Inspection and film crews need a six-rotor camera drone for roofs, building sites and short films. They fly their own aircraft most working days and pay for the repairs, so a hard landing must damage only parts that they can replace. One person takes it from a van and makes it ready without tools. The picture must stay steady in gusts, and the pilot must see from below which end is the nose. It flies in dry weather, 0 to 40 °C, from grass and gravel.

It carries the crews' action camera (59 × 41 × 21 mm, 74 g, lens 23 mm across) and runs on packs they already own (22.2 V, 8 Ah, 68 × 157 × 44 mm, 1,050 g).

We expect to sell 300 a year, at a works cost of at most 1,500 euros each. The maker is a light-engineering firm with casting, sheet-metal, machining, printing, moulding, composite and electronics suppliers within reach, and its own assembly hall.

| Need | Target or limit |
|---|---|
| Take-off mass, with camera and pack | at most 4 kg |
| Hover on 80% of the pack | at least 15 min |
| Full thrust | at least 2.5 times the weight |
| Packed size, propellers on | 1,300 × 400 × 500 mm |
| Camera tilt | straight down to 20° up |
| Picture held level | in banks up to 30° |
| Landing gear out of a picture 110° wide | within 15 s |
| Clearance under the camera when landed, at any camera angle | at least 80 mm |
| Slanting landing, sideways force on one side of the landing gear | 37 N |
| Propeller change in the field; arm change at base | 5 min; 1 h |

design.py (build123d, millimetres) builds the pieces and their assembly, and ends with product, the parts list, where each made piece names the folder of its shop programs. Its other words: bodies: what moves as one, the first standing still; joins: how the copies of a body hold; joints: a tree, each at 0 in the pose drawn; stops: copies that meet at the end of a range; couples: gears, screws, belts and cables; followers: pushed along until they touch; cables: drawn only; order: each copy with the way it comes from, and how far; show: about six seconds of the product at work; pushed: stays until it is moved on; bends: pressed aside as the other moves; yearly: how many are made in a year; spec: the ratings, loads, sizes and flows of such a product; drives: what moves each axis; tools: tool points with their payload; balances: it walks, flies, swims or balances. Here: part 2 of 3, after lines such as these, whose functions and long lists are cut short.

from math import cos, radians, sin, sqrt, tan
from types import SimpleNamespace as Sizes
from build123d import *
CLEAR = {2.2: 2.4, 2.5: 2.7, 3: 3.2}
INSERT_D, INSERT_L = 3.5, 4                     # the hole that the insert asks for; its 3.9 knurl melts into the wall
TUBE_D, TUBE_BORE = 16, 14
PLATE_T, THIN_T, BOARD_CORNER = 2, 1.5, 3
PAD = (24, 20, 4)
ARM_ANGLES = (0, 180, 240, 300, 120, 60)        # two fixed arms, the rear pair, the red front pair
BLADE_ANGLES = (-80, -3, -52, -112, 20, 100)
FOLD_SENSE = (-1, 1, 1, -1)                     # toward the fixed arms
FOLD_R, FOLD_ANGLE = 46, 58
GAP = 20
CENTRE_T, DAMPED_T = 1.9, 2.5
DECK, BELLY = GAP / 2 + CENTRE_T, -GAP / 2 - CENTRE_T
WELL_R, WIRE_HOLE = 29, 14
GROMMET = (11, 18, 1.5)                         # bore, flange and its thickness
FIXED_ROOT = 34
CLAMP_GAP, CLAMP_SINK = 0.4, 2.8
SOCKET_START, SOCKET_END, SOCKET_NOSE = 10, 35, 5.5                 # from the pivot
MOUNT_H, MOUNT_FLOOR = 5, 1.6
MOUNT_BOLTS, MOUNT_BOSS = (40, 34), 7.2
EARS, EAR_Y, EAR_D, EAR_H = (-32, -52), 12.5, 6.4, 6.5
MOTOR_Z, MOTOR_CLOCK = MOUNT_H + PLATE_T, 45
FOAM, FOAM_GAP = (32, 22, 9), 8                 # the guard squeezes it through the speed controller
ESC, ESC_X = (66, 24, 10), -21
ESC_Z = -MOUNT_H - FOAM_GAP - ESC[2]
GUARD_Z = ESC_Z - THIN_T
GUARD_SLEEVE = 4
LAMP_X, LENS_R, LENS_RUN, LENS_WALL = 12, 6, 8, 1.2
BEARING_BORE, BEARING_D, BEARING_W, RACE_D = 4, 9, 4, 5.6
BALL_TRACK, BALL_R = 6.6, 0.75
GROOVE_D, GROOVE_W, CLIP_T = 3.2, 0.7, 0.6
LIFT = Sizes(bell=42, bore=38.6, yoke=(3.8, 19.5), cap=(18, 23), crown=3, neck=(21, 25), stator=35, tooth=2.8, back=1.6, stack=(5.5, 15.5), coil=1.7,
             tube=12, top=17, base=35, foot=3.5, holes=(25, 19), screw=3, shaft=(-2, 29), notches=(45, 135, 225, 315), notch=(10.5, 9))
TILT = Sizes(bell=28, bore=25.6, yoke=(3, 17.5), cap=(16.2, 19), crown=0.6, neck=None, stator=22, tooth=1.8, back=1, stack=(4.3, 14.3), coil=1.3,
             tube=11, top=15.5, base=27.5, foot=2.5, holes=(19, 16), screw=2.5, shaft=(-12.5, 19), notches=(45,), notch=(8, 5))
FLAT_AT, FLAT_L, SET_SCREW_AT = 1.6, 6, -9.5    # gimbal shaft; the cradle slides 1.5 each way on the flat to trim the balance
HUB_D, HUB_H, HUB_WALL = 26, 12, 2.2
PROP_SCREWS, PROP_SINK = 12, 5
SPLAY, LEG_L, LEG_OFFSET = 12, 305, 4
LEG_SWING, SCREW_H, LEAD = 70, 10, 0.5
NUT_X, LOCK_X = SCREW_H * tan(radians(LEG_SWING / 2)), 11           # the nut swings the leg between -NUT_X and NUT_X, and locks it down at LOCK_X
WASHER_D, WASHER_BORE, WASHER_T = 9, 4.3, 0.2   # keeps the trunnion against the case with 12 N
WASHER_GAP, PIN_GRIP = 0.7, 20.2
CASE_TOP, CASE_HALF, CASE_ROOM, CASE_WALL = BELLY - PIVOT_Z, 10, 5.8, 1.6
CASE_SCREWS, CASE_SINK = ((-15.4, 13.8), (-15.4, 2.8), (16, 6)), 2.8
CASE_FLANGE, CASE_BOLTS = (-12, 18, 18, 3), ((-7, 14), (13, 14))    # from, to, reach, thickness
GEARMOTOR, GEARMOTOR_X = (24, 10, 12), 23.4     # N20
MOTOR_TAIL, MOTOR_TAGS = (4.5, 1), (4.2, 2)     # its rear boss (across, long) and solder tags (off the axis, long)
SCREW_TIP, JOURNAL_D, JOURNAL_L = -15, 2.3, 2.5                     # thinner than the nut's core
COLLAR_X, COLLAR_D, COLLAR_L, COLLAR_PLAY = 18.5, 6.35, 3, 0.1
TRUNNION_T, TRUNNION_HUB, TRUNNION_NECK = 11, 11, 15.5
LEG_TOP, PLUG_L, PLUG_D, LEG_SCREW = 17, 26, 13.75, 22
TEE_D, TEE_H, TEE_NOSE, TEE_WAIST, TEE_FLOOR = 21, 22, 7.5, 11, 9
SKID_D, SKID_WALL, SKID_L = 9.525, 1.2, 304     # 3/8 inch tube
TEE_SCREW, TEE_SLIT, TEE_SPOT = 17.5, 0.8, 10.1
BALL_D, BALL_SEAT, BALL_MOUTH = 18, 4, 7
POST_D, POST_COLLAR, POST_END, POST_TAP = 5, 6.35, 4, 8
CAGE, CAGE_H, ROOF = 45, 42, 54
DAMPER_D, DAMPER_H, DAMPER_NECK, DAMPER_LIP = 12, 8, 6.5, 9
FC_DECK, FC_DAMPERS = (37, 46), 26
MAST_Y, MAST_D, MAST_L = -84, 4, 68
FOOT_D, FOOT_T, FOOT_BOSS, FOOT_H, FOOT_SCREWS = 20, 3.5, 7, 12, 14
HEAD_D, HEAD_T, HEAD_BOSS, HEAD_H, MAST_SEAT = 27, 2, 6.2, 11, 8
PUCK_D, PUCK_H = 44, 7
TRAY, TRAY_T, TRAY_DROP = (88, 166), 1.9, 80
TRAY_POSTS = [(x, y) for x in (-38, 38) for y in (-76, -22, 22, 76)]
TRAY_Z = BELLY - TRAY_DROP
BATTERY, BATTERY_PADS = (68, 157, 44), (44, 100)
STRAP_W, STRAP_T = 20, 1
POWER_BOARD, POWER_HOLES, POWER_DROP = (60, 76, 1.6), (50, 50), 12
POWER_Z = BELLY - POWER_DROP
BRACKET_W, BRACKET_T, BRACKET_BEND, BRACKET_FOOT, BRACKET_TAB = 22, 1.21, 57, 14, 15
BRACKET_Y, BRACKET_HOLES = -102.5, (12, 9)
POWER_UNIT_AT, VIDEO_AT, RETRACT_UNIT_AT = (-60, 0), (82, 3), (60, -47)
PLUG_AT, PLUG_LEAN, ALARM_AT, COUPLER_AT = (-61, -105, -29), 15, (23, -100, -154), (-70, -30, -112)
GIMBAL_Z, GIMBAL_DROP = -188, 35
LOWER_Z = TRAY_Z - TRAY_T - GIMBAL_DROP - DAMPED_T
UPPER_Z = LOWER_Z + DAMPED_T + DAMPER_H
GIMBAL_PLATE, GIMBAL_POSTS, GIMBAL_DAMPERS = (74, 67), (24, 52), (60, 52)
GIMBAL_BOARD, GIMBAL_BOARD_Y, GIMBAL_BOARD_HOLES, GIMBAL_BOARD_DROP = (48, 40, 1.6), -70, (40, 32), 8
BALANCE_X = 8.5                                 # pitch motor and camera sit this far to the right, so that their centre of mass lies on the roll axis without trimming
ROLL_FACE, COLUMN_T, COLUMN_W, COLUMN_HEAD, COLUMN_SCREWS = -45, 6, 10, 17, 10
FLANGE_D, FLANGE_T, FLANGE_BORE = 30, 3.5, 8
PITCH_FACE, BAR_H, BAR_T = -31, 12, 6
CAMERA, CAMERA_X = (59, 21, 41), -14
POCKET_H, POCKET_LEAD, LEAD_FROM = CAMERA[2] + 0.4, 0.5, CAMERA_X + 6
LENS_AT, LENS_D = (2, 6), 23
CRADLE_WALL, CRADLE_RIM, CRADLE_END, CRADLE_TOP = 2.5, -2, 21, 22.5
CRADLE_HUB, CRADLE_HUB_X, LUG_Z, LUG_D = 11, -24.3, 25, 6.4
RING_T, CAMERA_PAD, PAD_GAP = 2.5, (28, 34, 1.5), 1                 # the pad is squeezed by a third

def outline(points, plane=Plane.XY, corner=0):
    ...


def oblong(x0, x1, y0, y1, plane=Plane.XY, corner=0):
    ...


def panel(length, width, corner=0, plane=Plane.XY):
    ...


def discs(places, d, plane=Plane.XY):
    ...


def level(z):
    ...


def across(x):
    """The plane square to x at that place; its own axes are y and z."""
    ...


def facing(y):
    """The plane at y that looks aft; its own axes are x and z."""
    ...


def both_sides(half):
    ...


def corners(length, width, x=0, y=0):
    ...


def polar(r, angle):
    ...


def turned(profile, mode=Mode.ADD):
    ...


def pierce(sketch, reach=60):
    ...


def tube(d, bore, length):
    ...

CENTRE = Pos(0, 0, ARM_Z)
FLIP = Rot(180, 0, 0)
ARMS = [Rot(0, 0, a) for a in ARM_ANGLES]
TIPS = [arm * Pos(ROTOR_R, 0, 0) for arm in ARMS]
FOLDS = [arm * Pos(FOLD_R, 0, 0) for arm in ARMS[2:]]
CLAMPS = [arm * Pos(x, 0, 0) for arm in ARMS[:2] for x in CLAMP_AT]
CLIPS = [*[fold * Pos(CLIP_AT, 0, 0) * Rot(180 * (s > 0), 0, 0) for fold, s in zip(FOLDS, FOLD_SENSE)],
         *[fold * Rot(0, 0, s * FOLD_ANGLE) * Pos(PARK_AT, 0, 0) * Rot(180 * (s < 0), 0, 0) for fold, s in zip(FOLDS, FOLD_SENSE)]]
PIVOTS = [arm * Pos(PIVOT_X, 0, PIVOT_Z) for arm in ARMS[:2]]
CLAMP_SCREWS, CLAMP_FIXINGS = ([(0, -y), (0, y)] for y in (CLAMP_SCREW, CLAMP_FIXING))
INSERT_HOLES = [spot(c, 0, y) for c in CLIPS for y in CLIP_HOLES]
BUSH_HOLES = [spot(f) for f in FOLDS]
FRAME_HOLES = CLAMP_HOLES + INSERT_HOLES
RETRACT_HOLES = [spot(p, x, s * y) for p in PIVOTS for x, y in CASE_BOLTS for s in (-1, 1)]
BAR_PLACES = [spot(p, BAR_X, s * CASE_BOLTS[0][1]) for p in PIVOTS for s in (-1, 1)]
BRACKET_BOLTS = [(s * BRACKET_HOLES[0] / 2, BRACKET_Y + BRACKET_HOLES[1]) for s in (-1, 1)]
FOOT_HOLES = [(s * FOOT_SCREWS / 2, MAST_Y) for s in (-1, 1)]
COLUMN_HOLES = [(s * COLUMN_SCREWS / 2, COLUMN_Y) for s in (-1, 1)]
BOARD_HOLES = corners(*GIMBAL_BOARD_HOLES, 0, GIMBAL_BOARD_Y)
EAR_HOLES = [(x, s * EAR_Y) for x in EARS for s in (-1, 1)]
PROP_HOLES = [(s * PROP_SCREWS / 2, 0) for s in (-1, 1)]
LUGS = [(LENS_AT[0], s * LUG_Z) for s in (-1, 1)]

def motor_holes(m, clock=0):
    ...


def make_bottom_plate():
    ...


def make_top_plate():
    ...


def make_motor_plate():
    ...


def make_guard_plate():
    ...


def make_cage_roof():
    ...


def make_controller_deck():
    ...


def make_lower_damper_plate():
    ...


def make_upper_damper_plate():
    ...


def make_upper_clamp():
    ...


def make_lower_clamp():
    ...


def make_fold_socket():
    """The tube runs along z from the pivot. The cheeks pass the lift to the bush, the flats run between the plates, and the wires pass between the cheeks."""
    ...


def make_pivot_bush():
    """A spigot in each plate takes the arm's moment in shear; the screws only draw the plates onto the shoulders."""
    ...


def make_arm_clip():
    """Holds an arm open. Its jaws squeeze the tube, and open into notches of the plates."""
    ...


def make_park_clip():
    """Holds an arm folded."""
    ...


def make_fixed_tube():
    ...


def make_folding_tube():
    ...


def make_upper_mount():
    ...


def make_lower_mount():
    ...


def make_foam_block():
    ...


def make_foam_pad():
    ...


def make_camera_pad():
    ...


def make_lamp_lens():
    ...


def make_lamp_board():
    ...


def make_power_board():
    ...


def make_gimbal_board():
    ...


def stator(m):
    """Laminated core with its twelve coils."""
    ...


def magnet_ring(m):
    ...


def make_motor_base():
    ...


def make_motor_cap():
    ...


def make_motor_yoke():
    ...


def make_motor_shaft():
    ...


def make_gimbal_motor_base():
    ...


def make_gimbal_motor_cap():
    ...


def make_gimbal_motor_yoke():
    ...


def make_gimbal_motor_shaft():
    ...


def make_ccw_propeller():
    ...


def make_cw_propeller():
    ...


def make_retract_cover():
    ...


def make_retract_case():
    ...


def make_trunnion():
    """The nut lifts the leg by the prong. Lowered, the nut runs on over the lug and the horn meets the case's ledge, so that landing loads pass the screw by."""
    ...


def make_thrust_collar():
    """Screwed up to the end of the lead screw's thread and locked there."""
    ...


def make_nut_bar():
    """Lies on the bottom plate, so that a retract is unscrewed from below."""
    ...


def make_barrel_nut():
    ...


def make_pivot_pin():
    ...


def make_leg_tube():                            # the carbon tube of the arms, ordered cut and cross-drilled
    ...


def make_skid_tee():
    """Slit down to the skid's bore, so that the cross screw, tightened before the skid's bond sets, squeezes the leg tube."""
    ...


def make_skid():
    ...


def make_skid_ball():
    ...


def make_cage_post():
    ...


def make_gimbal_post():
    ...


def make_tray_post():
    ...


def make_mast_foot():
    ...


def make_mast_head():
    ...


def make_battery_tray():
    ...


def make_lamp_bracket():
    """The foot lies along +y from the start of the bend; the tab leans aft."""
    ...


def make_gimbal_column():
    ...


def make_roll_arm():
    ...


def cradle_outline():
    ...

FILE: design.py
def make_cradle():
    depth, height = CAMERA[1], POCKET_H
    back, hub = -depth / 2 - CRADLE_WALL, CRADLE_HUB / 2
    with BuildPart() as p:
        extrude(facing(hub) * cradle_outline(), amount=hub - back)
        extrude(outline([(CAMERA_X, -30), (CAMERA_X, -hub), (-30, -hub), (-30, -30)], facing(hub)), amount=hub - CRADLE_RIM, mode=Mode.SUBTRACT)
        extrude(outline([(CAMERA_X, -30), (30, -30), (30, 30), (-30, 30), (-30, hub), (CAMERA_X, hub)], facing(hub)), amount=hub - CRADLE_RIM, mode=Mode.SUBTRACT)
        extrude(oblong(CAMERA_X, 30, -height / 2, height / 2, facing(hub), 2.5), amount=hub + depth / 2 + PAD_GAP, mode=Mode.SUBTRACT)
        for z in (1 - height / 2, height / 2 - 1):      # lead-in for the camera, with its run-out
            r = 1 + POCKET_LEAD
            vee = [(CRADLE_RIM - r, z), (CRADLE_RIM + 0.5, z + r + 0.5), (CRADLE_RIM + 0.5, z - r - 0.5)]
            extrude(outline(vee, across(LEAD_FROM)), amount=CRADLE_END - LEAD_FROM + 1, mode=Mode.SUBTRACT)
            revolve(outline([*vee[:2], (CRADLE_RIM + 0.5, z)], across(LEAD_FROM)), Axis((LEAD_FROM, 0, z), (0, 1, 0)), mode=Mode.SUBTRACT)
        extrude(discs([(0, 0)], BEARING_BORE, across(CRADLE_HUB_X)), amount=CAMERA_X - CRADLE_HUB_X, mode=Mode.SUBTRACT)
        extrude(discs([(PITCH_FACE - SET_SCREW_AT, 0)], 2.5, facing(hub)), amount=hub, mode=Mode.SUBTRACT)
        pierce(discs(LUGS, 2.5, Plane.XZ))
    return p.part


def ring_outline():
    x, z = LENS_AT
    with BuildSketch() as s:
        add(discs([LENS_AT], LENS_D + 7))
        with Locations((x, 0)):
            SlotCenterToCenter(2 * LUG_Z, LUG_D, rotation=90)
        fillet([v for v in s.vertices() if abs(v.Y) < LUG_Z - 0.5 and abs(v.X - x) < LUG_D], 2.5)
        add(discs([LENS_AT], LENS_D + 1), mode=Mode.SUBTRACT)
    return s.sketch


def make_lens_ring():
    """Presses the camera onto the pad in the cradle; its two feet seat on the lugs."""
    front = CAMERA[1] / 2
    with BuildPart() as p:
        extrude(facing(front + RING_T) * ring_outline(), amount=RING_T)
        extrude(discs(LUGS, LUG_D, facing(front)), amount=front - CRADLE_RIM)
        pierce(discs(LUGS, CLEAR[2.5], Plane.XZ))
    return p.part


# ================================================================ standard parts
def screw(d, length, head, key, sides=6):
    """head: its outline from the bearing face up; key: across flats and depth of the drive."""
    top = head[-1][1]
    tip = [(0.2, -length), (d / 2, 0.8 * d - length)] if d == 2.2 else [(0.38 * d, -length), (d / 2, 0.12 * d - length)]
    with BuildPart() as p:
        turned([(0, -length), *tip, (d / 2, 0), *head, (0, top)])
        with BuildSketch(level(top)):
            if sides:
                RegularPolygon(key[0] / 2, sides, major_radius=False)
            else:
                Rectangle(key[0], key[0] / 4)
                Rectangle(key[0] / 4, key[0])
        extrude(amount=-key[1], mode=Mode.SUBTRACT)
    return p.part


def cap_screw(d, length):                       # ISO 4762
    r = d / 2 + (1 if d < 3 else 1.25)
    return screw(d, length, [(r, 0), (r, 0.9 * d), (r - 0.2, d)], (d - 0.5, 0.55 * d))


def button_screw(d, length):                    # ISO 7380
    r, h = (2.35, 1.4) if d < 3 else (2.85, 1.65)
    return screw(d, length, [(r, 0), (r, 0.15 * h), (0.9 * r, 0.45 * h), (0.45 * r, h)], (d - 1, 0.7 * h))


def pan_screw(d, length):                       # ISO 7045 and tapping screws
    r, h = {2.2: (2.1, 1.83), 2.5: (2.5, 2.1), 3: (2.8, 2.4)}[d]
    return screw(d, length, [(r, 0), (r, 0.55 * h), (0.62 * r, h)], (d * 0.85, 0.6 * h), sides=0)


def make_set_screw():                           # ISO 4026 M2.5 x 4
    with BuildPart() as p:
        turned([(0, -4), (0.95, -4), (1.25, -3.7), (1.25, 0), (0, 0)])
        extrude(outline([polar(0.75, 60 * k) for k in range(6)], level(-1.5)), amount=1.5, mode=Mode.SUBTRACT)
    return p.part


def make_nut():                                 # ISO 4032 M2.5
    with BuildPart() as p:
        extrude(outline([polar(2.88, 60 * k) for k in range(6)]), amount=2)
        pierce(discs([(0, 0)], 2.5))
    return p.part


def make_lock_nut():                            # ISO 10511 M2.5
    with BuildPart() as p:
        add(make_nut())
        turned([(0, 2), (2.35, 2), (2, 2.75), (0, 2.75)])
        pierce(discs([(0, 0)], 2.5))
    return p.part


def make_insert():                              # M2.5 x 4
    with BuildPart() as p:
        turned([(1.25, 0), (INSERT_D / 2, 0), (INSERT_D / 2, -INSERT_L), (1.25, -INSERT_L)])
    return p.part


def make_e_clip():                              # DIN 6799 3.2
    with BuildPart() as p:
        extrude(discs([(0, 0)], 7), amount=CLIP_T)
        pierce(discs([(0, 0)], GROOVE_D))
        pierce(oblong(0, 4, -1.35, 1.35))
    return p.part


def make_spring_washer():
    """Bowed 1 high when free; drawn as the cover presses it down."""
    r, rise = WASHER_D / 2 + 0.01, WASHER_GAP - WASHER_T
    with BuildPart() as p:
        with BuildSketch(Plane.XZ):
            with BuildLine():
                ThreePointArc((-r, 0), (0, rise), (r, 0))
                Line((r, 0), (r, WASHER_T))
                ThreePointArc((r, WASHER_T), (0, WASHER_GAP), (-r, WASHER_T))
                Line((-r, WASHER_T), (-r, 0))
            make_face()
        extrude(amount=WASHER_D, both=True)
        add(tube(WASHER_D, WASHER_BORE, 2 * WASHER_GAP), mode=Mode.INTERSECT)
    return p.part


def ball_row(r):
    return discs([(BALL_TRACK / 2, BEARING_W / 2)], 2 * r, Plane.XZ)


def make_inner_ring():                          # 684
    with BuildPart() as p:
        add(tube(RACE_D, BEARING_BORE, BEARING_W))
        revolve(ball_row(BALL_R + 0.02), Axis.Z, mode=Mode.SUBTRACT)
    return p.part


def make_outer_ring():                          # 684, with its balls and shields
    r, shield, race = BEARING_D / 2, RACE_D / 2 + 0.05, 3.8
    with BuildPart() as p:
        turned([(race, 0), (r, 0), (r, BEARING_W), (race, BEARING_W), (race, BEARING_W - 0.3), (shield, BEARING_W - 0.3), (shield, 0.3), (race, 0.3)])
        revolve(ball_row(BALL_R), Axis.Z)
    return p.part


def threaded_hexagon(length):                   # M3 standoff, ISO 4032 M3
    with BuildPart() as p:
        extrude(outline([polar(3.15, 60 * k) for k in range(6)]), amount=length)
        pierce(discs([(0, 0)], 3))
    return p.part


def make_grommet():
    bore, flange, t = GROMMET
    with BuildPart() as p:
        turned(both_sides([(bore / 2, CENTRE_T / 2 + t), (flange / 2 - 1, CENTRE_T / 2 + t), (flange / 2, CENTRE_T / 2), (WIRE_HOLE / 2, CENTRE_T / 2)]))
    return p.part


def damper(lower, upper):
    """A hollow rubber ball with a neck and a lip for a plate below and above it."""
    neck, lip, h = DAMPER_NECK / 2, DAMPER_LIP / 2, DAMPER_H
    with BuildPart() as p:
        with BuildSketch(Plane.XZ):
            with BuildLine():
                Polyline((lip, 0), (neck, 0), (neck, -lower), (lip, -lower), (lip, -lower - 1.2), (2, -lower - 1.2), (2, 1))
                ThreePointArc((2, 1), (lip, h / 2), (2, h - 1))
                Polyline((2, h - 1), (2, h + upper + 1.2), (lip, h + upper + 1.2), (lip, h + upper), (neck, h + upper), (neck, h), (lip, h))
                ThreePointArc((lip, h), (DAMPER_D / 2, h / 2), (lip, 0))
            make_face()
        revolve(axis=Axis.Z)
    return p.part


# ================================================================ bought units
def make_speed_controller():
    length, width, height = ESC
    with BuildPart() as p:
        extrude(oblong(-width / 2, width / 2, 0, height, across(-length / 2), 2.5), amount=length)
        extrude(discs([(length / 2 + 3.6, height / 2)], 8, Plane.XZ), amount=width / 2 - 1, both=True)        # input capacitor
        extrude(discs([(20, 3.5)], 4, Plane.XZ), amount=width / 2 + 1, both=True)                               # status lamps
    return p.part


def make_gearmotor():
    length, height, width = GEARMOTOR
    with BuildPart() as p:
        extrude(panel(height, width, 0.5, across(0)), amount=9)
        extrude(panel(height, width, 3.5, across(9)), amount=length - 9)
        extrude(discs([(0, 0)], 4, across(-0.7)), amount=0.7)
        extrude(discs([(0, 0)], MOTOR_TAIL[0], across(length)), amount=MOTOR_TAIL[1])
        for z in (-MOTOR_TAGS[0], MOTOR_TAGS[0]):
            extrude(oblong(-0.75, 0.75, z - 0.15, z + 0.15, across(length)), amount=MOTOR_TAGS[1])
        extrude(discs([(0, 0)], 3.05, across(-1)), amount=7, mode=Mode.SUBTRACT)
    return p.part


THREAD_RUN = (SCREW_TIP + JOURNAL_L - GEARMOTOR_X, COLLAR_X + COLLAR_L - GEARMOTOR_X)


def make_lead_screw():
    with BuildPart() as p:
        extrude(discs([(0, 0)], JOURNAL_D, across(SCREW_TIP - GEARMOTOR_X)), amount=JOURNAL_L)
        extrude(discs([(0, 0)], 3, across(THREAD_RUN[0])), amount=6 - THREAD_RUN[0])
    return p.part


def make_battery():
    width, length, height = BATTERY
    with BuildPart() as p:
        extrude(panel(width, length), amount=height)
        fillet(p.edges(), 4)
        with BuildSketch(facing(-length / 2)):      # where the shrink sleeve leaves the end bare
            with Locations((0, height / 2)):
                Ellipse(width / 2 - 9, height / 2 - 8)
        extrude(amount=-0.8, mode=Mode.SUBTRACT)
    return p.part


def strap(length, width, corner):
    with BuildPart() as p:
        extrude(panel(length + 2 * STRAP_T, width + 2 * STRAP_T, corner + STRAP_T), amount=STRAP_W / 2, both=True)
        pierce(panel(length, width, corner))
    return p.part


def cased_unit(length, width, height, sockets=()):
    """A boxed module; sockets: (x, width, height) in its rear face."""
    with BuildPart() as p:
        extrude(panel(length, width, 2), amount=height)
        chamfer(p.edges().group_by(Axis.Z)[-1], 0.7)
        for x, w, h in sockets:
            pierce(oblong(x - w / 2, x + w / 2, (height - h) / 2, (height + h) / 2, facing(-width / 2)), 3)
    return p.part


SMA_AT, SMA_D = (22, 9, 3.6), 6.35


def make_video_transmitter():
    with BuildPart() as p:
        add(cased_unit(44, 28, 14, [(x, 1.6, 7) for x in (1, 5, 9, 13, 17)] + [(-16, 7, 4)]))
        extrude(oblong(-5.5, -3.5, -15, 15), amount=15)
        extrude(discs([(-4.5, -11)], 4, level(14)), amount=4.5, taper=12)
        extrude(discs([SMA_AT[1:]], SMA_D, across(SMA_AT[0])), amount=4)
    return p.part


def make_video_aerial():
    way, dome = Vector(0.4, 0.1, -0.9).normalized(), Vector(41, 11, -28)
    with BuildPart() as p:
        with BuildLine() as stalk:
            Spline((5, 0, 0), dome, tangents=((1, 0, -0.2), way))
        sweep(discs([(0, 0)], 3.4, Plane((5, 0, 0), z_dir=(1, 0, -0.2))), stalk.line)
        extrude(outline([polar(4, 60 * k) for k in range(6)], Plane.YZ), amount=7)
        extrude(discs([(0, 0)], SMA_D, Plane.YZ), amount=4, mode=Mode.SUBTRACT)
        with BuildSketch(Plane(dome - way, x_dir=Plane(dome, z_dir=way).x_dir, z_dir=-Plane(dome, z_dir=way).y_dir)) as s:
            Polygon((0, 0), (5, 0), (15.5, 3), (15.5, 12), (0, 15), align=None)
            fillet([v for v in s.vertices() if v.X > 15], 3.5)
        revolve(axis=Axis(dome, way))
    return p.part


def make_status_lamp():
    with BuildPart() as p:
        add(cased_unit(25, 25, 8))
        pierce(panel(4.5, 4.5, 0.5, level(8)), 0.6)
        extrude(oblong(-3, 3, 1.5, 6.5, across(-18)), amount=6)
    return p.part


def make_gps_puck():
    r = PUCK_D / 2
    with BuildPart() as p:
        turned([(0, 0), (r - 3.5, 0), (r, 2), (r, PUCK_H - 1.5), (r - 4, PUCK_H - 0.4), (0, PUCK_H)])
        fillet([e for e in p.edges().filter_by(GeomType.CIRCLE) if e.radius > r - 0.1], 1.5)
    return p.part


def make_mast():
    with BuildPart() as p:
        extrude(discs([(0, 0)], MAST_D), amount=MAST_L)
    return p.part


def make_battery_plug():                        # XT90, the half on the battery's lead
    with BuildPart() as p:
        extrude(panel(10, 20.5, 2.5, Plane.YZ), amount=13, taper=3)
        extrude(panel(8, 18.5, 2, across(-11)), amount=11)
    return p.part


def make_main_plug():                           # XT90, the half on the aircraft's lead
    with BuildPart() as p:
        extrude(panel(10.4, 21, 1.5, across(-20)), amount=20)
        extrude(panel(8, 18.5, 2, across(-11)), amount=11, mode=Mode.SUBTRACT)
        for x in (-18, -16, -14):
            pierce(oblong(x - 0.5, x + 0.5, -7, 7, facing(-5.2)), 0.5)
    return p.part


def make_cell_alarm():
    with BuildPart() as p:
        extrude(panel(24, 10, 1.5, level(-17)), amount=33)
        extrude(oblong(-10.5, 8, -15, 13, facing(-5), 1), amount=1.5)           # hook-and-loop patch
        extrude(panel(19, 5, 0.5, level(16)), amount=9)
    return p.part


def make_gimbal_coupler():                      # JST RCY, both halves
    with BuildPart() as p:
        extrude(panel(6.5, 4, 0.5, level(-9)), amount=18)
        extrude(panel(7.5, 5, 0.5, level(-2)), amount=7)
    return p.part


def make_camera():
    width, depth, height = CAMERA
    with BuildPart() as p:
        extrude(oblong(CAMERA_X, CAMERA_X + width, -height / 2, height / 2, facing(depth / 2), 3), amount=depth)
        extrude(discs([LENS_AT], LENS_D, facing(depth / 2 + 7.5)), amount=7.5)
        pierce(discs([LENS_AT], LENS_D - 6, facing(depth / 2 + 7.5)), 1.5)
        pierce(oblong(26, 40, 0, 16, facing(depth / 2), 1), 0.5)                # display
        pierce(discs([(33, -10)], 11, facing(depth / 2)), 0.5)                  # mode button
        pierce(discs([(32, 0)], 11, level(height / 2)), 0.5)                    # shutter button
        pierce(oblong(22.5, 23, -18, 18, facing(-depth / 2)), 0.4)              # seam of the battery door
    return p.part


def make_inertial_sensor():
    with BuildPart() as p:
        extrude(panel(10, 11), amount=1.6)
        extrude(panel(4, 4), amount=2.5)
    return p.part


# ================================================================ where the sub-assemblies stand
TIPS = [CENTRE * tip for tip in TIPS]
MOTORS = [tip * Pos(0, 0, MOTOR_Z) * Rot(0, 0, MOTOR_CLOCK) for tip in TIPS]
BELLS = [tip * Pos(0, 0, MOTOR_Z) * Rot(0, 0, blade - arm) for tip, blade, arm in zip(TIPS, BLADE_ANGLES, ARM_ANGLES)]
RETRACTS = [CENTRE * pivot * Rot(90, 0, 0) for pivot in PIVOTS]
LEGS = [CENTRE * pivot * Rot(0, -SPLAY, 0) * Pos(-LEG_OFFSET, 0, 0) for pivot in PIVOTS]
TEES = [leg * Pos(0, 0, -LEG_L) for leg in LEGS]
GIMBAL = CENTRE * Pos(0, 0, GIMBAL_Z)
HEAD = GIMBAL * Pos(BALANCE_X, 0, 0)
TILTS = [GIMBAL * Pos(0, ROLL_FACE, 0) * Rot(90, 0, 0), HEAD * Pos(PITCH_FACE, 0, 0) * Rot(0, -90, 0)]
BRACKET = CENTRE * Pos(0, BRACKET_Y, -GAP / 2)
STATUS = BRACKET * Pos(0, 0, 2 * BRACKET_T) * Rot(-BRACKET_BEND, 0, 0) * Pos(0, -3, -2 * BRACKET_T) * FLIP
VIDEO = CENTRE * Pos(*VIDEO_AT, DECK + PAD[2])
PLUG = CENTRE * Pos(*PLUG_AT) * Rot(0, PLUG_LEAN, 0)
COUPLER = CENTRE * Pos(*COUPLER_AT)
FC_Z = DECK + DAMPER_H + DAMPED_T
MAST_Z = DECK + FOOT_H - MAST_SEAT
PUCK_Z = MAST_Z + MAST_L - MAST_SEAT + HEAD_H
BATTERY_Z = TRAY_Z + PAD[2]
BOARD_Z = LOWER_Z - GIMBAL_BOARD_DROP
ALONG_X = Rot(0, 90, 0)
SPINDLES = [(place, LIFT) for place in BELLS] + [(place, TILT) for place in TILTS]
BEARINGS = [place * Pos(0, 0, z) for place, m in SPINDLES for z in (0, m.top - BEARING_W)]


def above(points, z, place=CENTRE):
    return [place * Pos(x, y, z) for x, y in points]


def below(points, z, place=CENTRE):
    return [at * FLIP for at in above(points, z, place)]


def put(piece, places):
    return [place * piece for place in places]


if __name__ == "__main__":
    upper_mount, lower_mount, lens = make_upper_mount(), make_lower_mount(), make_lamp_lens()
    lock_nut, insert, e_clip, pad = make_lock_nut(), make_insert(), make_e_clip(), make_foam_pad()
    m25x6, m3x8, tapping = button_screw(2.5, 6), button_screw(3, 8), pan_screw(2.2, 13)
    assembly = Compound(children=[
        CENTRE * Pos(0, 0, BELLY) * make_bottom_plate(),  # Bottom plate
        CENTRE * Pos(0, 0, GAP / 2) * make_top_plate(),  # Top plate
        CENTRE * Pos(0, 0, DECK - CENTRE_T / 2) * make_grommet(),  # Grommet
        *put(make_lower_clamp(), [CENTRE * c * FLIP for c in CLAMPS]),  # Lower clamp
        *put(make_upper_clamp(), [CENTRE * c for c in CLAMPS]),  # Upper clamp
        *put(cap_screw(2.5, 16), [at for c in CLAMPS for at in above(CLAMP_SCREWS, GAP / 2 - CLAMP_SINK, CENTRE * c)]),  # Clamp screw
        *put(make_arm_clip(), [CENTRE * c * Plane.YZ.location for c in CLIPS[:4]]),  # Arm clip
        *put(make_park_clip(), [CENTRE * c * Plane.YZ.location for c in CLIPS[4:]]),  # Park clip
        *put(insert, above(INSERT_HOLES, GAP / 2) + below(INSERT_HOLES, -GAP / 2)),  # Clip insert
        *put(make_pivot_bush(), above(BUSH_HOLES, 0)),  # Pivot bush
        *put(button_screw(3, 6), below(BUSH_HOLES, BELLY) + above(BUSH_HOLES, DECK)),  # Bush screw
        *put(m25x6, below(FRAME_HOLES, BELLY)),  # Bottom screw
        *put(m25x6, above(FRAME_HOLES, DECK)),  # Top screw
        *put(make_fold_socket(), [CENTRE * f * ALONG_X for f in FOLDS]),  # Fold socket
        *put(make_fixed_tube(), [CENTRE * a * Pos(FIXED_ROOT, 0, 0) * ALONG_X for a in ARMS[:2]]),  # Fixed tube
        *put(make_folding_tube(), [CENTRE * f * Pos(SOCKET_START, 0, 0) * ALONG_X for f in FOLDS]),  # Folding tube
        *put(upper_mount, TIPS[:4]),  # Upper mount
        *put(upper_mount, TIPS[4:]),  # Red upper mount
        *put(lower_mount, [t * FLIP for t in TIPS[:4]]),  # Lower mount
        *put(lower_mount, [t * FLIP for t in TIPS[4:]]),  # Red lower mount
        *put(tapping, [at for t in TIPS for at in above(EAR_HOLES, EAR_H, t)]),  # Mount screw
        *put(insert, [at for t in TIPS for at in below(corners(*MOUNT_BOLTS), -MOUNT_H, t)]),  # Mount insert
        *put(make_motor_plate(), [t * Pos(0, 0, MOUNT_H) for t in TIPS]),  # Motor plate
        *put(make_foam_block(), [t * Pos(-FOAM[0] / 8, 0, -MOUNT_H - FOAM[2]) for t in TIPS]),  # Foam block
        *put(make_speed_controller(), [t * Pos(ESC_X, 0, ESC_Z) for t in TIPS]),  # Speed controller
        *put(tube(GUARD_SLEEVE, CLEAR[2.5], -MOUNT_H - ESC_Z), [at for t in TIPS for at in above(corners(*MOUNT_BOLTS), ESC_Z, t)]),  # Guard sleeve
        *put(make_guard_plate(), [t * Pos(0, 0, GUARD_Z) for t in TIPS]),  # Guard plate
        *put(cap_screw(2.5, 35), [at for t in TIPS for at in below(corners(*MOUNT_BOLTS), GUARD_Z, t)]),  # Guard screw
        *put(lock_nut, [at for t in TIPS for at in above(corners(*MOUNT_BOLTS), MOTOR_Z, t)]),  # Plate nut
        *put(make_lamp_board(), [t * Pos(LAMP_X, 0, GUARD_Z) * FLIP * Rot(0, 0, 90) for t in TIPS]),  # Lamp board
        *put(lens, [t * Pos(LAMP_X, 0, GUARD_Z) * FLIP for t in TIPS[:4]]),  # Red lens
        *put(lens, [t * Pos(LAMP_X, 0, GUARD_Z) * FLIP for t in TIPS[4:]]),  # Green lens
        *put(make_motor_base(), MOTORS),  # Motor base
        *put(stator(LIFT), MOTORS),  # Motor stator
        *put(cap_screw(3, 5), [at for m in MOTORS for at in below(motor_holes(LIFT), -PLATE_T, m)]),  # Motor screw
        *put(make_motor_cap(), BELLS),  # Motor cap
        *put(make_motor_yoke(), BELLS),  # Motor yoke
        *put(magnet_ring(LIFT), BELLS),  # Motor magnets
        *put(make_motor_shaft(), BELLS),  # Motor shaft
        *put(make_outer_ring(), BEARINGS),  # Bearing outer ring
        *put(make_inner_ring(), BEARINGS),  # Bearing inner ring
        *put(e_clip, [place * Pos(0, 0, -CLIP_T) for place, _ in SPINDLES]),  # Shaft clip
        *put(make_ccw_propeller(), [b * Pos(0, 0, LIFT.neck[1]) for b in BELLS[1::2]]),  # CCW propeller
        *put(make_cw_propeller(), [b * Pos(0, 0, LIFT.neck[1]) for b in BELLS[0::2]]),  # CW propeller
        *put(cap_screw(3, 12), [at for b in BELLS for at in above(PROP_HOLES, LIFT.neck[1] + HUB_H - PROP_SINK, b)]),  # Propeller screw
        *put(make_retract_case(), RETRACTS),  # Retract case
        *put(make_retract_cover(), RETRACTS),  # Retract cover

        *put(tapping, [at for r in RETRACTS for at in above(CASE_SCREWS, CASE_HALF - CASE_SINK, r)]),  # Case screw
        *put(make_gearmotor(), [r * Pos(GEARMOTOR_X, SCREW_H, 0) for r in RETRACTS]),  # Retract motor
        *put(make_lead_screw(), [r * Pos(GEARMOTOR_X, SCREW_H, 0) for r in RETRACTS]),  # Lead screw
        *put(make_thrust_collar(), [r * Pos(COLLAR_X, SCREW_H, 0) * ALONG_X for r in RETRACTS]),  # Thrust collar
        *put(make_barrel_nut(), [r * Pos(LOCK_X, SCREW_H, 0) for r in RETRACTS]),  # Barrel nut
        *put(make_trunnion(), [r * Rot(0, 0, SPLAY) for r in RETRACTS]),  # Trunnion
        *put(make_pivot_pin(), [r * Pos(0, 0, CASE_HALF) for r in RETRACTS]),  # Pivot pin
        *put(e_clip, [r * Pos(0, 0, CASE_HALF - PIN_GRIP - CLIP_T) * Rot(0, 0, 90) for r in RETRACTS]),  # Pin clip
        *put(make_spring_washer(), [r * Pos(0, 0, TRUNNION_T / 2) for r in RETRACTS]),  # Spring washer
        *put(make_nut_bar(), above(BAR_PLACES, -GAP / 2)),  # Nut bar
        *put(button_screw(2.5, 10), below(RETRACT_HOLES, BELLY - CASE_FLANGE[3])),  # Retract screw
        *put(make_leg_tube(), [t * Pos(0, 0, TEE_FLOOR) for t in TEES]),  # Leg tube
        *put(button_screw(3, 6), [leg * Pos(s * TUBE_D / 2, 0, -LEG_SCREW) * Rot(0, s * 90, 0) for leg in LEGS for s in (-1, 1)]),  # Leg screw
        *put(make_skid_tee(), TEES),  # Skid tee
        *put(cap_screw(2.5, 25), [t * Pos(TEE_SPOT, 0, TEE_SCREW) * ALONG_X for t in TEES]),  # Tee screw
        *put(make_skid(), [t * Pos(0, SKID_L / 2, 0) * Rot(90, 0, 0) for t in TEES]),  # Skid
        *put(make_skid_ball(), [t * Pos(0, s * (SKID_L / 2 - BALL_SEAT), 0) * Rot(-s * 90, 0, 0) for t in TEES for s in (-1, 1)]),  # Skid ball
        *put(make_cage_post(), above(corners(CAGE, CAGE), DECK)),  # Cage post
        CENTRE * Pos(0, 0, DECK + CAGE_H) * make_cage_roof(),  # Cage roof
        *put(m3x8, below(corners(CAGE, CAGE), GAP / 2) + above(corners(CAGE, CAGE), DECK + CAGE_H + THIN_T)),  # Cage screw
        *put(damper(CENTRE_T, DAMPED_T), above(corners(FC_DAMPERS, FC_DAMPERS), DECK)),  # Deck damper
        CENTRE * Pos(0, 0, FC_Z - DAMPED_T) * make_controller_deck(),  # Controller deck
        *put(pad, [CENTRE * Pos(0, 0, FC_Z) * Rot(0, 0, 90), CENTRE * Pos(VIDEO_AT[0] - 10, VIDEO_AT[1], DECK), *above(corners(*BATTERY_PADS), TRAY_Z)]),  # Foam pad
        CENTRE * Pos(0, 0, FC_Z + PAD[2]) * cased_unit(32.5, 45.5, 18.5, [(0, 26, 9)]),  # Flight controller
        CENTRE * Pos(0, MAST_Y, DECK) * make_mast_foot(),  # Mast foot
        *put(m25x6, below(FOOT_HOLES, GAP / 2)),  # Foot screw
        CENTRE * Pos(0, MAST_Y, MAST_Z) * make_mast(),  # Mast
        CENTRE * Pos(0, MAST_Y, PUCK_Z) * FLIP * make_mast_head(),  # Mast head
        CENTRE * Pos(0, MAST_Y, PUCK_Z) * make_gps_puck(),  # GPS puck
        CENTRE * Pos(*POWER_UNIT_AT, DECK) * cased_unit(27.5, 39.5, 10.5, [(6, 8, 4)]),  # Power unit
        CENTRE * Pos(*RETRACT_UNIT_AT, DECK) * cased_unit(28, 18, 8, [(-5, 5, 3), (3, 5, 3)]),  # Retract controller
        VIDEO * make_video_transmitter(),  # Video transmitter
        VIDEO * Pos(*SMA_AT) * make_video_aerial(),  # Video aerial
        BRACKET * make_lamp_bracket(),  # Lamp bracket
        *put(button_screw(2.5, 8), above(BRACKET_BOLTS, -GAP / 2 + BRACKET_T)),  # Bracket bolt
        *put(lock_nut, below(BRACKET_BOLTS, BELLY)),  # Bracket nut
        STATUS * make_status_lamp(),  # Status lamp
        CENTRE * Pos(0, 0, POWER_Z - POWER_BOARD[2]) * make_power_board(),  # Power board
        *put(threaded_hexagon(POWER_DROP), above(corners(*POWER_HOLES), POWER_Z)),  # Power spacer
        *put(m3x8, above(corners(*POWER_HOLES), -GAP / 2)),  # Power spacer screw
        *put(pan_screw(3, 6), below(corners(*POWER_HOLES), POWER_Z - POWER_BOARD[2])),  # Power board screw
        *put(make_tray_post(), above(TRAY_POSTS, TRAY_Z)),  # Tray post
        CENTRE * Pos(0, 0, TRAY_Z - TRAY_T) * make_battery_tray(),  # Battery tray
        *put(m3x8, above(TRAY_POSTS, -GAP / 2) + below(TRAY_POSTS, TRAY_Z - TRAY_T)),  # Tray screw
        CENTRE * Pos(0, 0, BATTERY_Z) * make_battery(),  # Battery
        CENTRE * Pos(0, 0, BATTERY_Z + STRAP_W / 2) * strap(2 * TRAY_POSTS[-1][0] + POST_D, BATTERY[1], POST_D / 2),  # End strap
        CENTRE * Pos(0, 0, (BATTERY_Z + BATTERY[2] + TRAY_Z - TRAY_T) / 2) * Rot(90, 0, 0) * strap(BATTERY[0], BATTERY[2] + PAD[2] + TRAY_T, 0.5),  # Battery strap
        PLUG * make_battery_plug(),  # Battery plug
        PLUG * make_main_plug(),  # Main plug
        CENTRE * Pos(*ALARM_AT) * make_cell_alarm(),  # Cell alarm
        COUPLER * make_gimbal_coupler(),  # Gimbal plug
        CENTRE * Pos(-3, -66, TRAY_Z - TRAY_T - 14.4) * cased_unit(50, 27, 14.4, [(2, 7, 8), (11, 7, 8), (19, 3, 8)]),  # Receiver
        *put(make_gimbal_post(), above(corners(*GIMBAL_POSTS), LOWER_Z + DAMPED_T)),  # Gimbal post
        *put(m3x8, above(corners(*GIMBAL_POSTS), TRAY_Z) + below(corners(*GIMBAL_POSTS), LOWER_Z)),  # Gimbal post screw
        CENTRE * Pos(0, 0, LOWER_Z) * make_lower_damper_plate(),  # Lower damper plate
        *put(damper(DAMPED_T, DAMPED_T), above(corners(*GIMBAL_DAMPERS), LOWER_Z + DAMPED_T)),  # Gimbal damper
        CENTRE * Pos(0, 0, UPPER_Z) * make_upper_damper_plate(),  # Upper damper plate
        *put(tube(6, CLEAR[3], GIMBAL_BOARD_DROP), above(BOARD_HOLES, BOARD_Z)),  # Gimbal spacer
        CENTRE * Pos(0, GIMBAL_BOARD_Y, BOARD_Z - GIMBAL_BOARD[2]) * make_gimbal_board(),  # Gimbal board
        *put(pan_screw(3, 16), above(BOARD_HOLES, LOWER_Z + DAMPED_T)),  # Gimbal board screw
        *put(threaded_hexagon(2.4), below(BOARD_HOLES, BOARD_Z - GIMBAL_BOARD[2])),  # Gimbal board nut
        GIMBAL * make_gimbal_column(),  # Gimbal column
        *put(m25x6, above(COLUMN_HOLES, UPPER_Z + DAMPED_T)),  # Column screw
        *put(make_gimbal_motor_base(), TILTS),  # Gimbal motor base
        *put(stator(TILT), TILTS),  # Gimbal stator
        *put(make_gimbal_motor_cap(), TILTS),  # Gimbal motor cap
        *put(make_gimbal_motor_yoke(), TILTS),  # Gimbal motor yoke
        *put(magnet_ring(TILT), TILTS),  # Gimbal magnets
        *put(make_gimbal_motor_shaft(), TILTS),  # Gimbal motor shaft
        *put(m25x6, [at for t in TILTS for at in below(motor_holes(TILT), -FLANGE_T, t)]),  # Gimbal motor screw
        *put(make_set_screw(), [t * Pos(0, FLAT_AT + 4, SET_SCREW_AT) * Rot(-90, 0, 0) for t in TILTS]),  # Set screw
        HEAD * make_roll_arm(),  # Roll arm
        HEAD * make_cradle(),  # Cradle
        HEAD * Pos(CAMERA_X - CRADLE_WALL, -7.5, -15) * Rot(0, -90, 0) * make_inertial_sensor(),  # Inertial sensor
        HEAD * Pos(LENS_AT[0], -CAMERA[1] / 2 - PAD_GAP, 0) * Rot(-90, 0, 0) * make_camera_pad(),  # Camera pad
        HEAD * make_camera(),  # Camera
        HEAD * make_lens_ring(),  # Lens ring
        *put(button_screw(2.5, 25), [HEAD * Pos(x, CAMERA[1] / 2 + RING_T, z) * Rot(-90, 0, 0) for x, z in LUGS]),  # Ring screw
    ])


# ================================================================ product
def names(piece, first, last=None):
    return [f"{piece}-{k}" for k in range(first, (last or first) + 1)]


def share(piece, i, each):
    """The copies that belong to the i-th sub-assembly, counted from 0."""
    return names(piece, i * each + 1, (i + 1) * each)


def point(place, x=0, y=0, z=0):
    return [round(v, 4) for v in (place * Pos(x, y, z)).position]


def heading(place, x, y, z):
    return [round(v, 6) for v in (place * Pos(x, y, z)).position - place.position]


def made(name, material, finish, folder=None, **more):
    return {name: {"folder": folder or name.lower().replace(" ", "_"), "material": material, "finish": finish, **more}}


def bought(name, article, finish=None, grams=None, **more):
    return {name: {"bought": article, **({"finish": finish} if finish else {}), **({"grams": grams} if grams else {}), **more}}


def thread(male, d, start, end, pitch=0.5):
    return [{"male": male, "d": d, "pitch": pitch, "from": list(start), "to": list(end)}]


LAMINATE, ALU, SHEET_ALU, NYLON = "phenolic laminate", "aluminium 6061-T6", "aluminium 5052-H32", "PA6-GF30"
BRASS, STEEL, SHAFT_STEEL, PIN_STEEL = "brass C360", "free-cutting steel 11SMnPb30", "stainless steel 420", "stainless steel 303"
CARBON, BLACK, RED = "#1c1d20 plastic", "black plastic", "#d42a1e plastic"
ANODISED, RED_ANODISED, DARK_STEEL = "#1b1b1e anodised aluminium", "#a3141e anodised aluminium", "blackened steel"
GEARMOTOR_NAME = "N20 gear motor 5 V 1:100, 200 rpm at 0.03 N m, 0.13 N m at stall, with M3 lead screw shaft"
LIFT_NAME = "frameless brushless motor 3510 (wound stator, N35SH magnet ring), 12 slots 14 poles, 350 rpm/V, 22.2 V 16 A"
TILT_NAME = "frameless brushless gimbal motor 2210 (wound stator, N35SH magnet ring), 12 slots 14 poles, 12 V 0.5 A"
PIECES = {
    **made("Bottom plate", "carbon fibre", CARBON), **made("Top plate", "carbon fibre", CARBON), **made("Motor plate", LAMINATE, CARBON),
    **made("Guard plate", LAMINATE, CARBON), **made("Cage roof", LAMINATE, CARBON), **made("Controller deck", LAMINATE, CARBON),
    **made("Lower damper plate", LAMINATE, CARBON), **made("Upper damper plate", LAMINATE, CARBON),
    **made("Lower clamp", ALU, ANODISED), **made("Upper clamp", ALU, ANODISED), **made("Pivot bush", BRASS, "brass"),
    **made("Arm clip", NYLON, BLACK, flexible=True), **made("Park clip", NYLON, BLACK, flexible=True), **made("Fold socket", ALU, ANODISED),
    **made("Upper mount", NYLON, BLACK), **made("Red upper mount", NYLON, RED, "upper_mount"),
    **made("Lower mount", NYLON, BLACK), **made("Red lower mount", NYLON, RED, "lower_mount"),
    **made("Foam block", "foam", "#e8e4d8 plastic"), **made("Foam pad", "foam", BLACK), **made("Camera pad", "foam", BLACK),
    **made("Lamp board", "FR4", BLACK), **made("Red lens", "PC", "#ff5a3c plastic", "lamp_lens"), **made("Green lens", "PC", "#4dff7a plastic", "lamp_lens"),
    **made("Motor base", ALU, ANODISED), **made("Motor cap", ALU, ANODISED),
    **made("Motor yoke", STEEL, "black paint"), **made("Motor shaft", SHAFT_STEEL, "stainless steel"),
    **made("CCW propeller", NYLON, BLACK), **made("CW propeller", NYLON, BLACK),
    **made("Retract case", NYLON, BLACK), **made("Retract cover", NYLON, BLACK), **made("Trunnion", ALU, "aluminium"),
    **made("Nut bar", ALU, ANODISED), **made("Barrel nut", BRASS, "brass"), **made("Thrust collar", BRASS, "brass"),
    **made("Pivot pin", PIN_STEEL, "stainless steel"),
    **made("Skid tee", ALU, "aluminium"), **made("Skid", ALU, "aluminium"), **made("Skid ball", "rubber EPDM", "black rubber"),
    **made("Cage post", ALU, RED_ANODISED), **made("Gimbal post", ALU, RED_ANODISED), **made("Tray post", ALU, ANODISED),
    **made("Mast foot", ALU, ANODISED), **made("Mast head", ALU, "aluminium"),
    **made("Battery tray", SHEET_ALU, "aluminium"), **made("Lamp bracket", SHEET_ALU, "aluminium"),
    **made("Power board", "FR4", BLACK), **made("Gimbal board", "FR4", "#2f3a2a plastic"),
    **made("Gimbal column", ALU, ANODISED), **made("Roll arm", ALU, ANODISED), **made("Cradle", ALU, ANODISED), **made("Lens ring", ALU, ANODISED),
    **made("Gimbal motor base", ALU, ANODISED), **made("Gimbal motor cap", ALU, ANODISED),
    **made("Gimbal motor yoke", STEEL, "black paint"), **made("Gimbal motor shaft", SHAFT_STEEL, "stainless steel"),
    **bought("Clamp screw", "ISO4762 M2.5x16", DARK_STEEL), **bought("Bottom screw", "ISO7380 M2.5x6", DARK_STEEL),
    **bought("Top screw", "ISO7380 M2.5x6", DARK_STEEL), **bought("Clip insert", "INSERT M2.5x4"), **bought("Mount insert", "INSERT M2.5x4"),
    **bought("Mount screw", "TAPPING 2.2x13", DARK_STEEL), **bought("Guard screw", "ISO4762 M2.5x35", DARK_STEEL), **bought("Bush screw", "ISO7380 M3x6", DARK_STEEL),
    **bought("Plate nut", "ISO10511 M2.5", "stainless steel"),
    **bought("Motor screw", "ISO4762 M3x5", DARK_STEEL), **bought("Propeller screw", "ISO4762 M3x12", DARK_STEEL),
    **bought("Bearing outer ring", "BEARING 684"), **bought("Bearing inner ring", "BEARING 684"),
    **bought("Shaft clip", "DIN6799 3.2"), **bought("Pin clip", "DIN6799 3.2"), **bought("Case screw", "TAPPING 2.2x13"),
    **bought("Retract screw", "ISO7380 M2.5x10", DARK_STEEL),
    **bought("Spring washer", "curved spring washer 9 x 4.3 x 0.2, free height 1, 40 N/mm", DARK_STEEL, material="spring steel", flexible=True),
    **bought("Leg screw", "ISO7380 M3x6", DARK_STEEL), **bought("Tee screw", "ISO4762 M2.5x25", DARK_STEEL),
    **bought("Cage screw", "ISO7380 M3x8", DARK_STEEL), **bought("Foot screw", "ISO7380 M2.5x6", DARK_STEEL),
    **bought("Bracket bolt", "ISO7380 M2.5x8", DARK_STEEL), **bought("Bracket nut", "ISO10511 M2.5"),
    **bought("Power spacer screw", "ISO7380 M3x8", DARK_STEEL), **bought("Power board screw", "ISO7045 M3x6", DARK_STEEL), **bought("Tray screw", "ISO7380 M3x8", DARK_STEEL),
    **bought("Gimbal post screw", "ISO7380 M3x8", DARK_STEEL), **bought("Gimbal board screw", "ISO7045 M3x16"), **bought("Gimbal board nut", "ISO4032 M3"),
    **bought("Column screw", "ISO7380 M2.5x6", DARK_STEEL), **bought("Gimbal motor screw", "ISO7380 M2.5x6"),
    **bought("Set screw", "ISO4026 M2.5x4"), **bought("Ring screw", "ISO7380 M2.5x25"),
    **bought("Power spacer", "aluminium standoff M3 x 12", "aluminium", material=ALU, threads=thread(False, 3, (0, 0, 0), (0, 0, POWER_DROP))),
    **bought("Guard sleeve", "plain aluminium spacer 4 x 2.7 x 18", ANODISED, material=ALU),
    **bought("Gimbal spacer", "plain nylon spacer 6 x 3.2 x 8", "white plastic", material="PA6"),
    **bought("Grommet", "rubber grommet 11 x 18, for a 14 mm hole in 2 mm sheet", "black rubber", material="rubber"),
    **bought("Deck damper", "rubber damper ball 12 x 8, for 2 to 2.5 mm plates", "grey rubber", material="rubber"),
    **bought("Gimbal damper", "rubber damper ball 12 x 8, for 2 to 2.5 mm plates", "dark grey rubber", material="rubber"),
    **bought("Fixed tube", "roll-wrapped carbon fibre tube 16 x 14, 360 long", CARBON, 26.5, material="carbon fibre"),
    **bought("Folding tube", "roll-wrapped carbon fibre tube 16 x 14, 338 long", CARBON, 24.5, material="carbon fibre"),
    **bought("Leg tube", "roll-wrapped carbon fibre tube 16 x 14, 279 long, cross-drilled", CARBON, 20.3, material="carbon fibre"),
    **bought("Mast", "carbon fibre rod 4 x 68", CARBON, 1.3, material="carbon fibre"),
    **bought("Motor stator", LIFT_NAME, "copper", 48),
    **bought("Motor magnets", LIFT_NAME, "nickel", 14),
    **bought("Gimbal stator", TILT_NAME, "copper", 17),
    **bought("Gimbal magnets", TILT_NAME, "nickel", 8),
    **bought("Speed controller", "brushless speed controller 6S 20 A, 30 A peak, with XT30 plug", "#2b2a2c plastic", 30),
    **bought("Retract motor", GEARMOTOR_NAME, "steel", 10),
    **bought("Lead screw", GEARMOTOR_NAME, "steel", 2, material="steel C45", threads=thread(True, 3, *[(x, 0, 0) for x in THREAD_RUN], LEAD)),
    **bought("Flight controller", "multirotor flight controller 5 V 1.5 W with gyroscopes, accelerometers and barometer", "#232326 plastic", 27),
    **bought("GPS puck", "GPS and compass module 5 V", "#26262a plastic", 22),
    **bought("Power unit", "flight controller power unit, 7.4 to 26 V in, 5 V 3 A out", BLACK, 28),
    **bought("Retract controller", "two-channel retract controller 5 V 2 A, 1 A a channel to start, cut-off at 0.65 A", BLACK, 8),
    **bought("Video transmitter", "video transmitter 5.8 GHz 12 V 3 W", BLACK, 28, threads=thread(True, SMA_D, SMA_AT, (SMA_AT[0] + 4, *SMA_AT[1:]), 0.706)),
    **bought("Video aerial", "circular-polarised aerial 5.8 GHz with SMA plug", "white plastic", 11, threads=thread(False, SMA_D, (0, 0, 0), (4, 0, 0), 0.706)),
    **bought("Status lamp", "flight controller status lamp unit 5 V", "#f09a1a plastic", 13),
    **bought("Receiver", "radio receiver 2.4 GHz 8 channels 5 V", "#2e2629 plastic", 17),
    **bought("Battery", "lithium polymer battery pack 6S 22.2 V 8000 mAh 25C with balance lead", "#1a4fa8 plastic", 1050),
    **bought("End strap", "hook-and-loop strap 20 x 500", "#46587a fabric", 7, material="fabric"),
    **bought("Battery strap", "hook-and-loop strap 20 x 260", "#3a4046 fabric", 4, material="fabric"),
    **bought("Battery plug", "XT90-S connector pair 90 A", "#f5c518 plastic", 8), **bought("Main plug", "XT90-S connector pair 90 A", "#f5c518 plastic", 7),
    **bought("Cell alarm", "lithium cell voltage alarm 1 to 8 cells with keyed balance plug", "#d9d9dc plastic", 10),
    **bought("Gimbal plug", "JST RCY keyed connector pair 3 A", RED, 1),
    **bought("Inertial sensor", "MPU-6050 gimbal sensor module 5 V", BLACK, 1),
    **bought("Camera", "action camera 59 x 41 x 21 with its own cell and a video output", "#2b2d33 plastic", 74),
}

# ---------------------------------------------------------------- bodies, joints and drives
SIDES = ("right", "left")
ARM_BODIES = ["frame", "frame", "rear left arm", "rear right arm", "front left arm", "front right arm"]
ROTORS = [f"{where} rotor" for where in ("right", "left", "rear left", "rear right", "front left", "front right")]
UP, DOWN, FORE, AFT, LEFT = [0, 0, 1], [0, 0, -1], [0, 1, 0], [0, -1, 0], [-1, 0, 0]


def tip_names(i):
    """The copies at the end of arm i."""
    red, k = ("Red ", i - 3) if i > 3 else ("", i + 1)
    single = {key: f"{piece}-{i + 1}" for key, piece in dict(
        plate="Motor plate", foam="Foam block", esc="Speed controller", guard="Guard plate", lamp="Lamp board", base="Motor base", stator="Motor stator",
        cap="Motor cap", yoke="Motor yoke", magnets="Motor magnets", shaft="Motor shaft", clip="Shaft clip").items()}
    return Sizes(**single, tube=f"Fixed tube-{i + 1}" if i < 2 else f"Folding tube-{i - 1}",
                 upper=f"{red}upper mount-{k}".capitalize(), lower=f"{red}lower mount-{k}".capitalize(), lens=f"{'Green' if red else 'Red'} lens-{k}",
                 propeller=f"{'CCW' if i % 2 else 'CW'} propeller-{i // 2 + 1}", outer=share("Bearing outer ring", i, 2), inner=share("Bearing inner ring", i, 2),
                 ear_screws=share("Mount screw", i, 4), inserts=share("Mount insert", i, 4), guard_screws=share("Guard screw", i, 4), nuts=share("Plate nut", i, 4),
                 sleeves=share("Guard sleeve", i, 4), screws=share("Motor screw", i, 4), prop_screws=share("Propeller screw", i, 2))


def tilt_names(i):
    """The copies of gimbal motor i: 0 roll, 1 pitch."""
    single = {key: f"Gimbal {piece}-{i + 1}" for key, piece in dict(
        base="motor base", stator="stator", cap="motor cap", yoke="motor yoke", magnets="magnets", shaft="motor shaft").items()}
    return Sizes(**single, clip=f"Shaft clip-{i + 7}", outer=share("Bearing outer ring", i + 6, 2), inner=share("Bearing inner ring", i + 6, 2),
                 screws=share("Gimbal motor screw", i, 4))


def still(n):
    return [n.base, n.stator, *n.outer, *n.screws]


def turning(n):
    return [n.cap, n.yoke, n.magnets, n.shaft, n.clip, *n.inner]


TIP, (ROLL, TIP_DOWN) = [tip_names(i) for i in range(6)], (tilt_names(0), tilt_names(1))
BODIES = {
    "frame": ["Bottom plate-1"],
    **{ARM_BODIES[i]: [f"Fold socket-{i - 1}", n.tube, n.upper, n.lower, n.plate, n.foam, n.esc, n.guard, n.lamp, n.lens,
                       *n.ear_screws, *n.inserts, *n.guard_screws, *n.sleeves, *n.nuts, *still(n)] for i, n in enumerate(TIP) if i > 1},
    **{rotor: [*turning(n), n.propeller, *n.prop_screws] for rotor, n in zip(ROTORS, TIP)},
    **{f"{side} leg": [f"{piece}-{i + 1}" for piece in ("Trunnion", "Leg tube", "Skid tee", "Tee screw", "Skid")] + share("Leg screw", i, 2) + share("Skid ball", i, 2)
       for i, side in enumerate(SIDES)},
    **{f"{side} nut": [f"Barrel nut-{i + 1}"] for i, side in enumerate(SIDES)},
    **{f"{side} screw": [f"Lead screw-{i + 1}", f"Thrust collar-{i + 1}"] for i, side in enumerate(SIDES)},
    "roll link": [*turning(ROLL), "Roll arm-1", "Set screw-1", *still(TIP_DOWN)],
    "cradle": [*turning(TIP_DOWN), "Cradle-1", "Set screw-2", "Inertial sensor-1", "Camera pad-1", "Camera-1", "Lens ring-1", *names("Ring screw", 1, 2)],
}
SPIN = [[0, 0, 1 if i % 2 else -1] for i in range(6)]       # the flight controller's layout: the front right rotor turns anticlockwise from above
STOWED = [(ARM_ANGLES[i] - BLADE_ANGLES[i]) * SPIN[i][2] % 180 for i in range(6)]       # turns each blade along its arm
NEIGHBOUR = (1, 0, 1, 0)
CLIP_NAMES = names("Arm clip", 1, 4) + names("Park clip", 1, 4)
RETRACT_TURNS = 360 * (LOCK_X + NUT_X) / LEAD
JOINTS = [
    *[{"name": f"{ARM_BODIES[i]} fold", "type": "hinge", "on": "frame", "moves": ARM_BODIES[i], "at": point(CENTRE * fold), "axis": [0, 0, sense],
       "range": [0, FOLD_ANGLE], "after": {ROTORS[i]: STOWED[i], ROTORS[near]: STOWED[near]}, "holds_by": [f"Arm clip-{i - 1}", TIP[i].tube]}
      for i, fold, sense, near in zip(range(2, 6), FOLDS, FOLD_SENSE, NEIGHBOUR)],
    *[{"name": ROTORS[i], "type": "hinge", "on": ARM_BODIES[i], "moves": ROTORS[i], "at": point(MOTORS[i]), "axis": SPIN[i]} for i in range(6)],
    *[joint for side, r in zip(SIDES, RETRACTS) for joint in (
        {"name": f"{side} screw", "type": "hinge", "on": "frame", "moves": f"{side} screw", "at": point(r, 0, SCREW_H), "axis": heading(r, 1, 0, 0),
         "range": [0, RETRACT_TURNS], "lifted": True},
        {"name": f"{side} nut", "type": "slide", "on": "frame", "moves": f"{side} nut", "at": point(r, LOCK_X, SCREW_H), "axis": heading(r, -1, 0, 0),
         "range": [0, LOCK_X + NUT_X], "lifted": True},
        {"name": f"{side} leg", "type": "hinge", "on": "frame", "moves": f"{side} leg", "at": point(r), "axis": heading(r, 0, 0, 1),
         "range": [0, LEG_SWING], "lifted": True})],
    {"name": "gimbal roll", "type": "hinge", "on": "frame", "moves": "roll link", "at": point(GIMBAL), "axis": FORE, "range": [-40, 40]},
    {"name": "gimbal pitch", "type": "hinge", "on": "roll link", "moves": "cradle", "at": point(GIMBAL), "axis": [1, 0, 0], "range": [-90, 30]},
]
DRIVES = [
    *[{"joint": rotor, "by": [n.stator, n.magnets], "rated": 0.3, "peak": 0.42, "speed": 42000} for rotor, n in zip(ROTORS, TIP)],
    *[{"joint": f"{side} screw", "by": [f"Retract motor-{i + 1}", f"Lead screw-{i + 1}"], "rated": 0.03, "peak": 0.06, "speed": 1200} for i, side in enumerate(SIDES)],
    *[{"joint": joint, "by": [n.stator, n.magnets], "rated": 0.04, "peak": 0.06, "speed": 100} for joint, n in (("gimbal roll", ROLL), ("gimbal pitch", TIP_DOWN))],
]

# ---------------------------------------------------------------- joins
# Machine screws and plain nuts go in with medium thread locker
# Lead screws, collars, barrel nuts, forks and all pivots get PTFE grease
# The arms are bonded and clamped in a jig that holds the six motor faces level and at their radius
# Each motor shaft is pressed to a stop in the tool, for 0.1 of end float; bells and propellers are balanced before they are fitted
# "glue" is retaining compound in motors, collars and tees, epoxy on tubes, mast, lamps and nut bars, and double-sided tape on foam and boxed units
JOINS = [
    *[join for n in (*TIP, ROLL, TIP_DOWN) for join in (
        [n.stator, n.base, "glue"], [n.magnets, n.yoke, "glue"], [n.yoke, n.cap, "glue"], [n.shaft, n.cap, "press"], [n.clip, n.shaft, "snap"],
        *[[ring, n.base, "glue"] for ring in n.outer])],
    *[join for n in TIP for join in (
        [n.tube, n.upper, "clamp"], [n.tube, n.lower, "clamp"], [n.foam, n.lower, "glue"], [n.foam, n.esc, "glue"], [n.lamp, n.guard, "glue"],
        [n.lens, n.guard, "glue"], *[[k, n.lower, "press"] for k in n.inserts])],
    *[[f"{half} clamp-{k + 1}", TIP[k // 2].tube, "clamp"] for k in range(4) for half in ("Upper", "Lower")],
    *[[f"Fold socket-{i - 1}", TIP[i].tube, "glue"] for i in range(2, 6)],
    *[[f"Clip insert-{k + 1}", CLIP_NAMES[k % 16 // 2], "press"] for k in range(32)],
    *[join for i in (1, 2) for join in (
        [f"Pin clip-{i}", f"Pivot pin-{i}", "snap"], [f"Thrust collar-{i}", f"Lead screw-{i}", "glue"],
        [f"Leg tube-{i}", f"Trunnion-{i}", "glue"], [f"Skid-{i}", f"Skid tee-{i}", "glue"],
        *[[ball, f"Skid-{i}", "press"] for ball in share("Skid ball", i - 1, 2)])],
    ["Grommet-1", "Top plate-1", "snap"],
    *[[d, plate, "snap"] for d in names("Deck damper", 1, 4) for plate in ("Top plate-1", "Controller deck-1")],
    *[[d, plate, "snap"] for d in names("Gimbal damper", 1, 4) for plate in ("Lower damper plate-1", "Upper damper plate-1")],
    *[[a + "-1", b + "-1", "glue"] for a, b in (
        ("Foam pad", "Controller deck"), ("Foam pad", "Flight controller"), ("Mast", "Mast foot"), ("Mast", "Mast head"), ("GPS puck", "Mast head"),
        ("Power unit", "Top plate"), ("Retract controller", "Top plate"), ("Status lamp", "Lamp bracket"), ("Receiver", "Battery tray"), ("Inertial sensor", "Cradle"),
        ("Camera pad", "Cradle"))],
    ["Foam pad-2", "Top plate-1", "glue"], ["Foam pad-2", "Video transmitter-1", "glue"], *[[k, "Battery tray-1", "glue"] for k in names("Foam pad", 3, 6)],
    *[[k, "Bottom plate-1", "glue"] for k in names("Nut bar", 1, 4)],
    ["Battery strap-1", "Battery-1", "tie"], ["End strap-1", "Battery-1", "tie"],     # drawn tight and closed by hook and loop
]


# ---------------------------------------------------------------- order of assembly
def step(copies, way=None, travel=30, **more):
    return {"put": [copies] if isinstance(copies, str) else list(copies), **({"from": way, "travel": travel} if way else {}), **more}


def group(name, *steps):
    return {"group": name, "steps": list(steps)}


def motor_steps(name, n, place):
    top, foot = heading(place, 0, 0, 1), heading(place, 0, 0, -1)
    return [group(f"{name} bell", step(n.cap), step(n.shaft, foot, 40), step(n.yoke, foot), step(n.magnets, foot)),
            step(n.base), step([n.outer[0], n.inner[0]], foot), step([n.outer[1], n.inner[1]], top), step(n.stator, top),
            step(f"@{name} bell", top, 40), step(n.clip, heading(place, -1, 0, 0))]


def arm_group(i):
    n, name = TIP[i], ROTORS[i].replace("rotor", "arm unit")
    return group(name, group(f"{name} motor", *motor_steps(ROTORS[i], n, BELLS[i]), step(n.plate, DOWN), step(n.screws, DOWN)),
                 step(n.lower), step(n.inserts, DOWN), step(n.tube, UP), step(n.upper, UP), step(n.ear_screws, UP), step(f"@{name} motor", UP),
                 step(n.foam, DOWN), step(n.esc, DOWN), step(n.sleeves, DOWN), step(n.guard, DOWN), step(n.guard_screws, DOWN, 45), step(n.nuts, UP), step(n.lamp, DOWN), step(n.lens, DOWN))
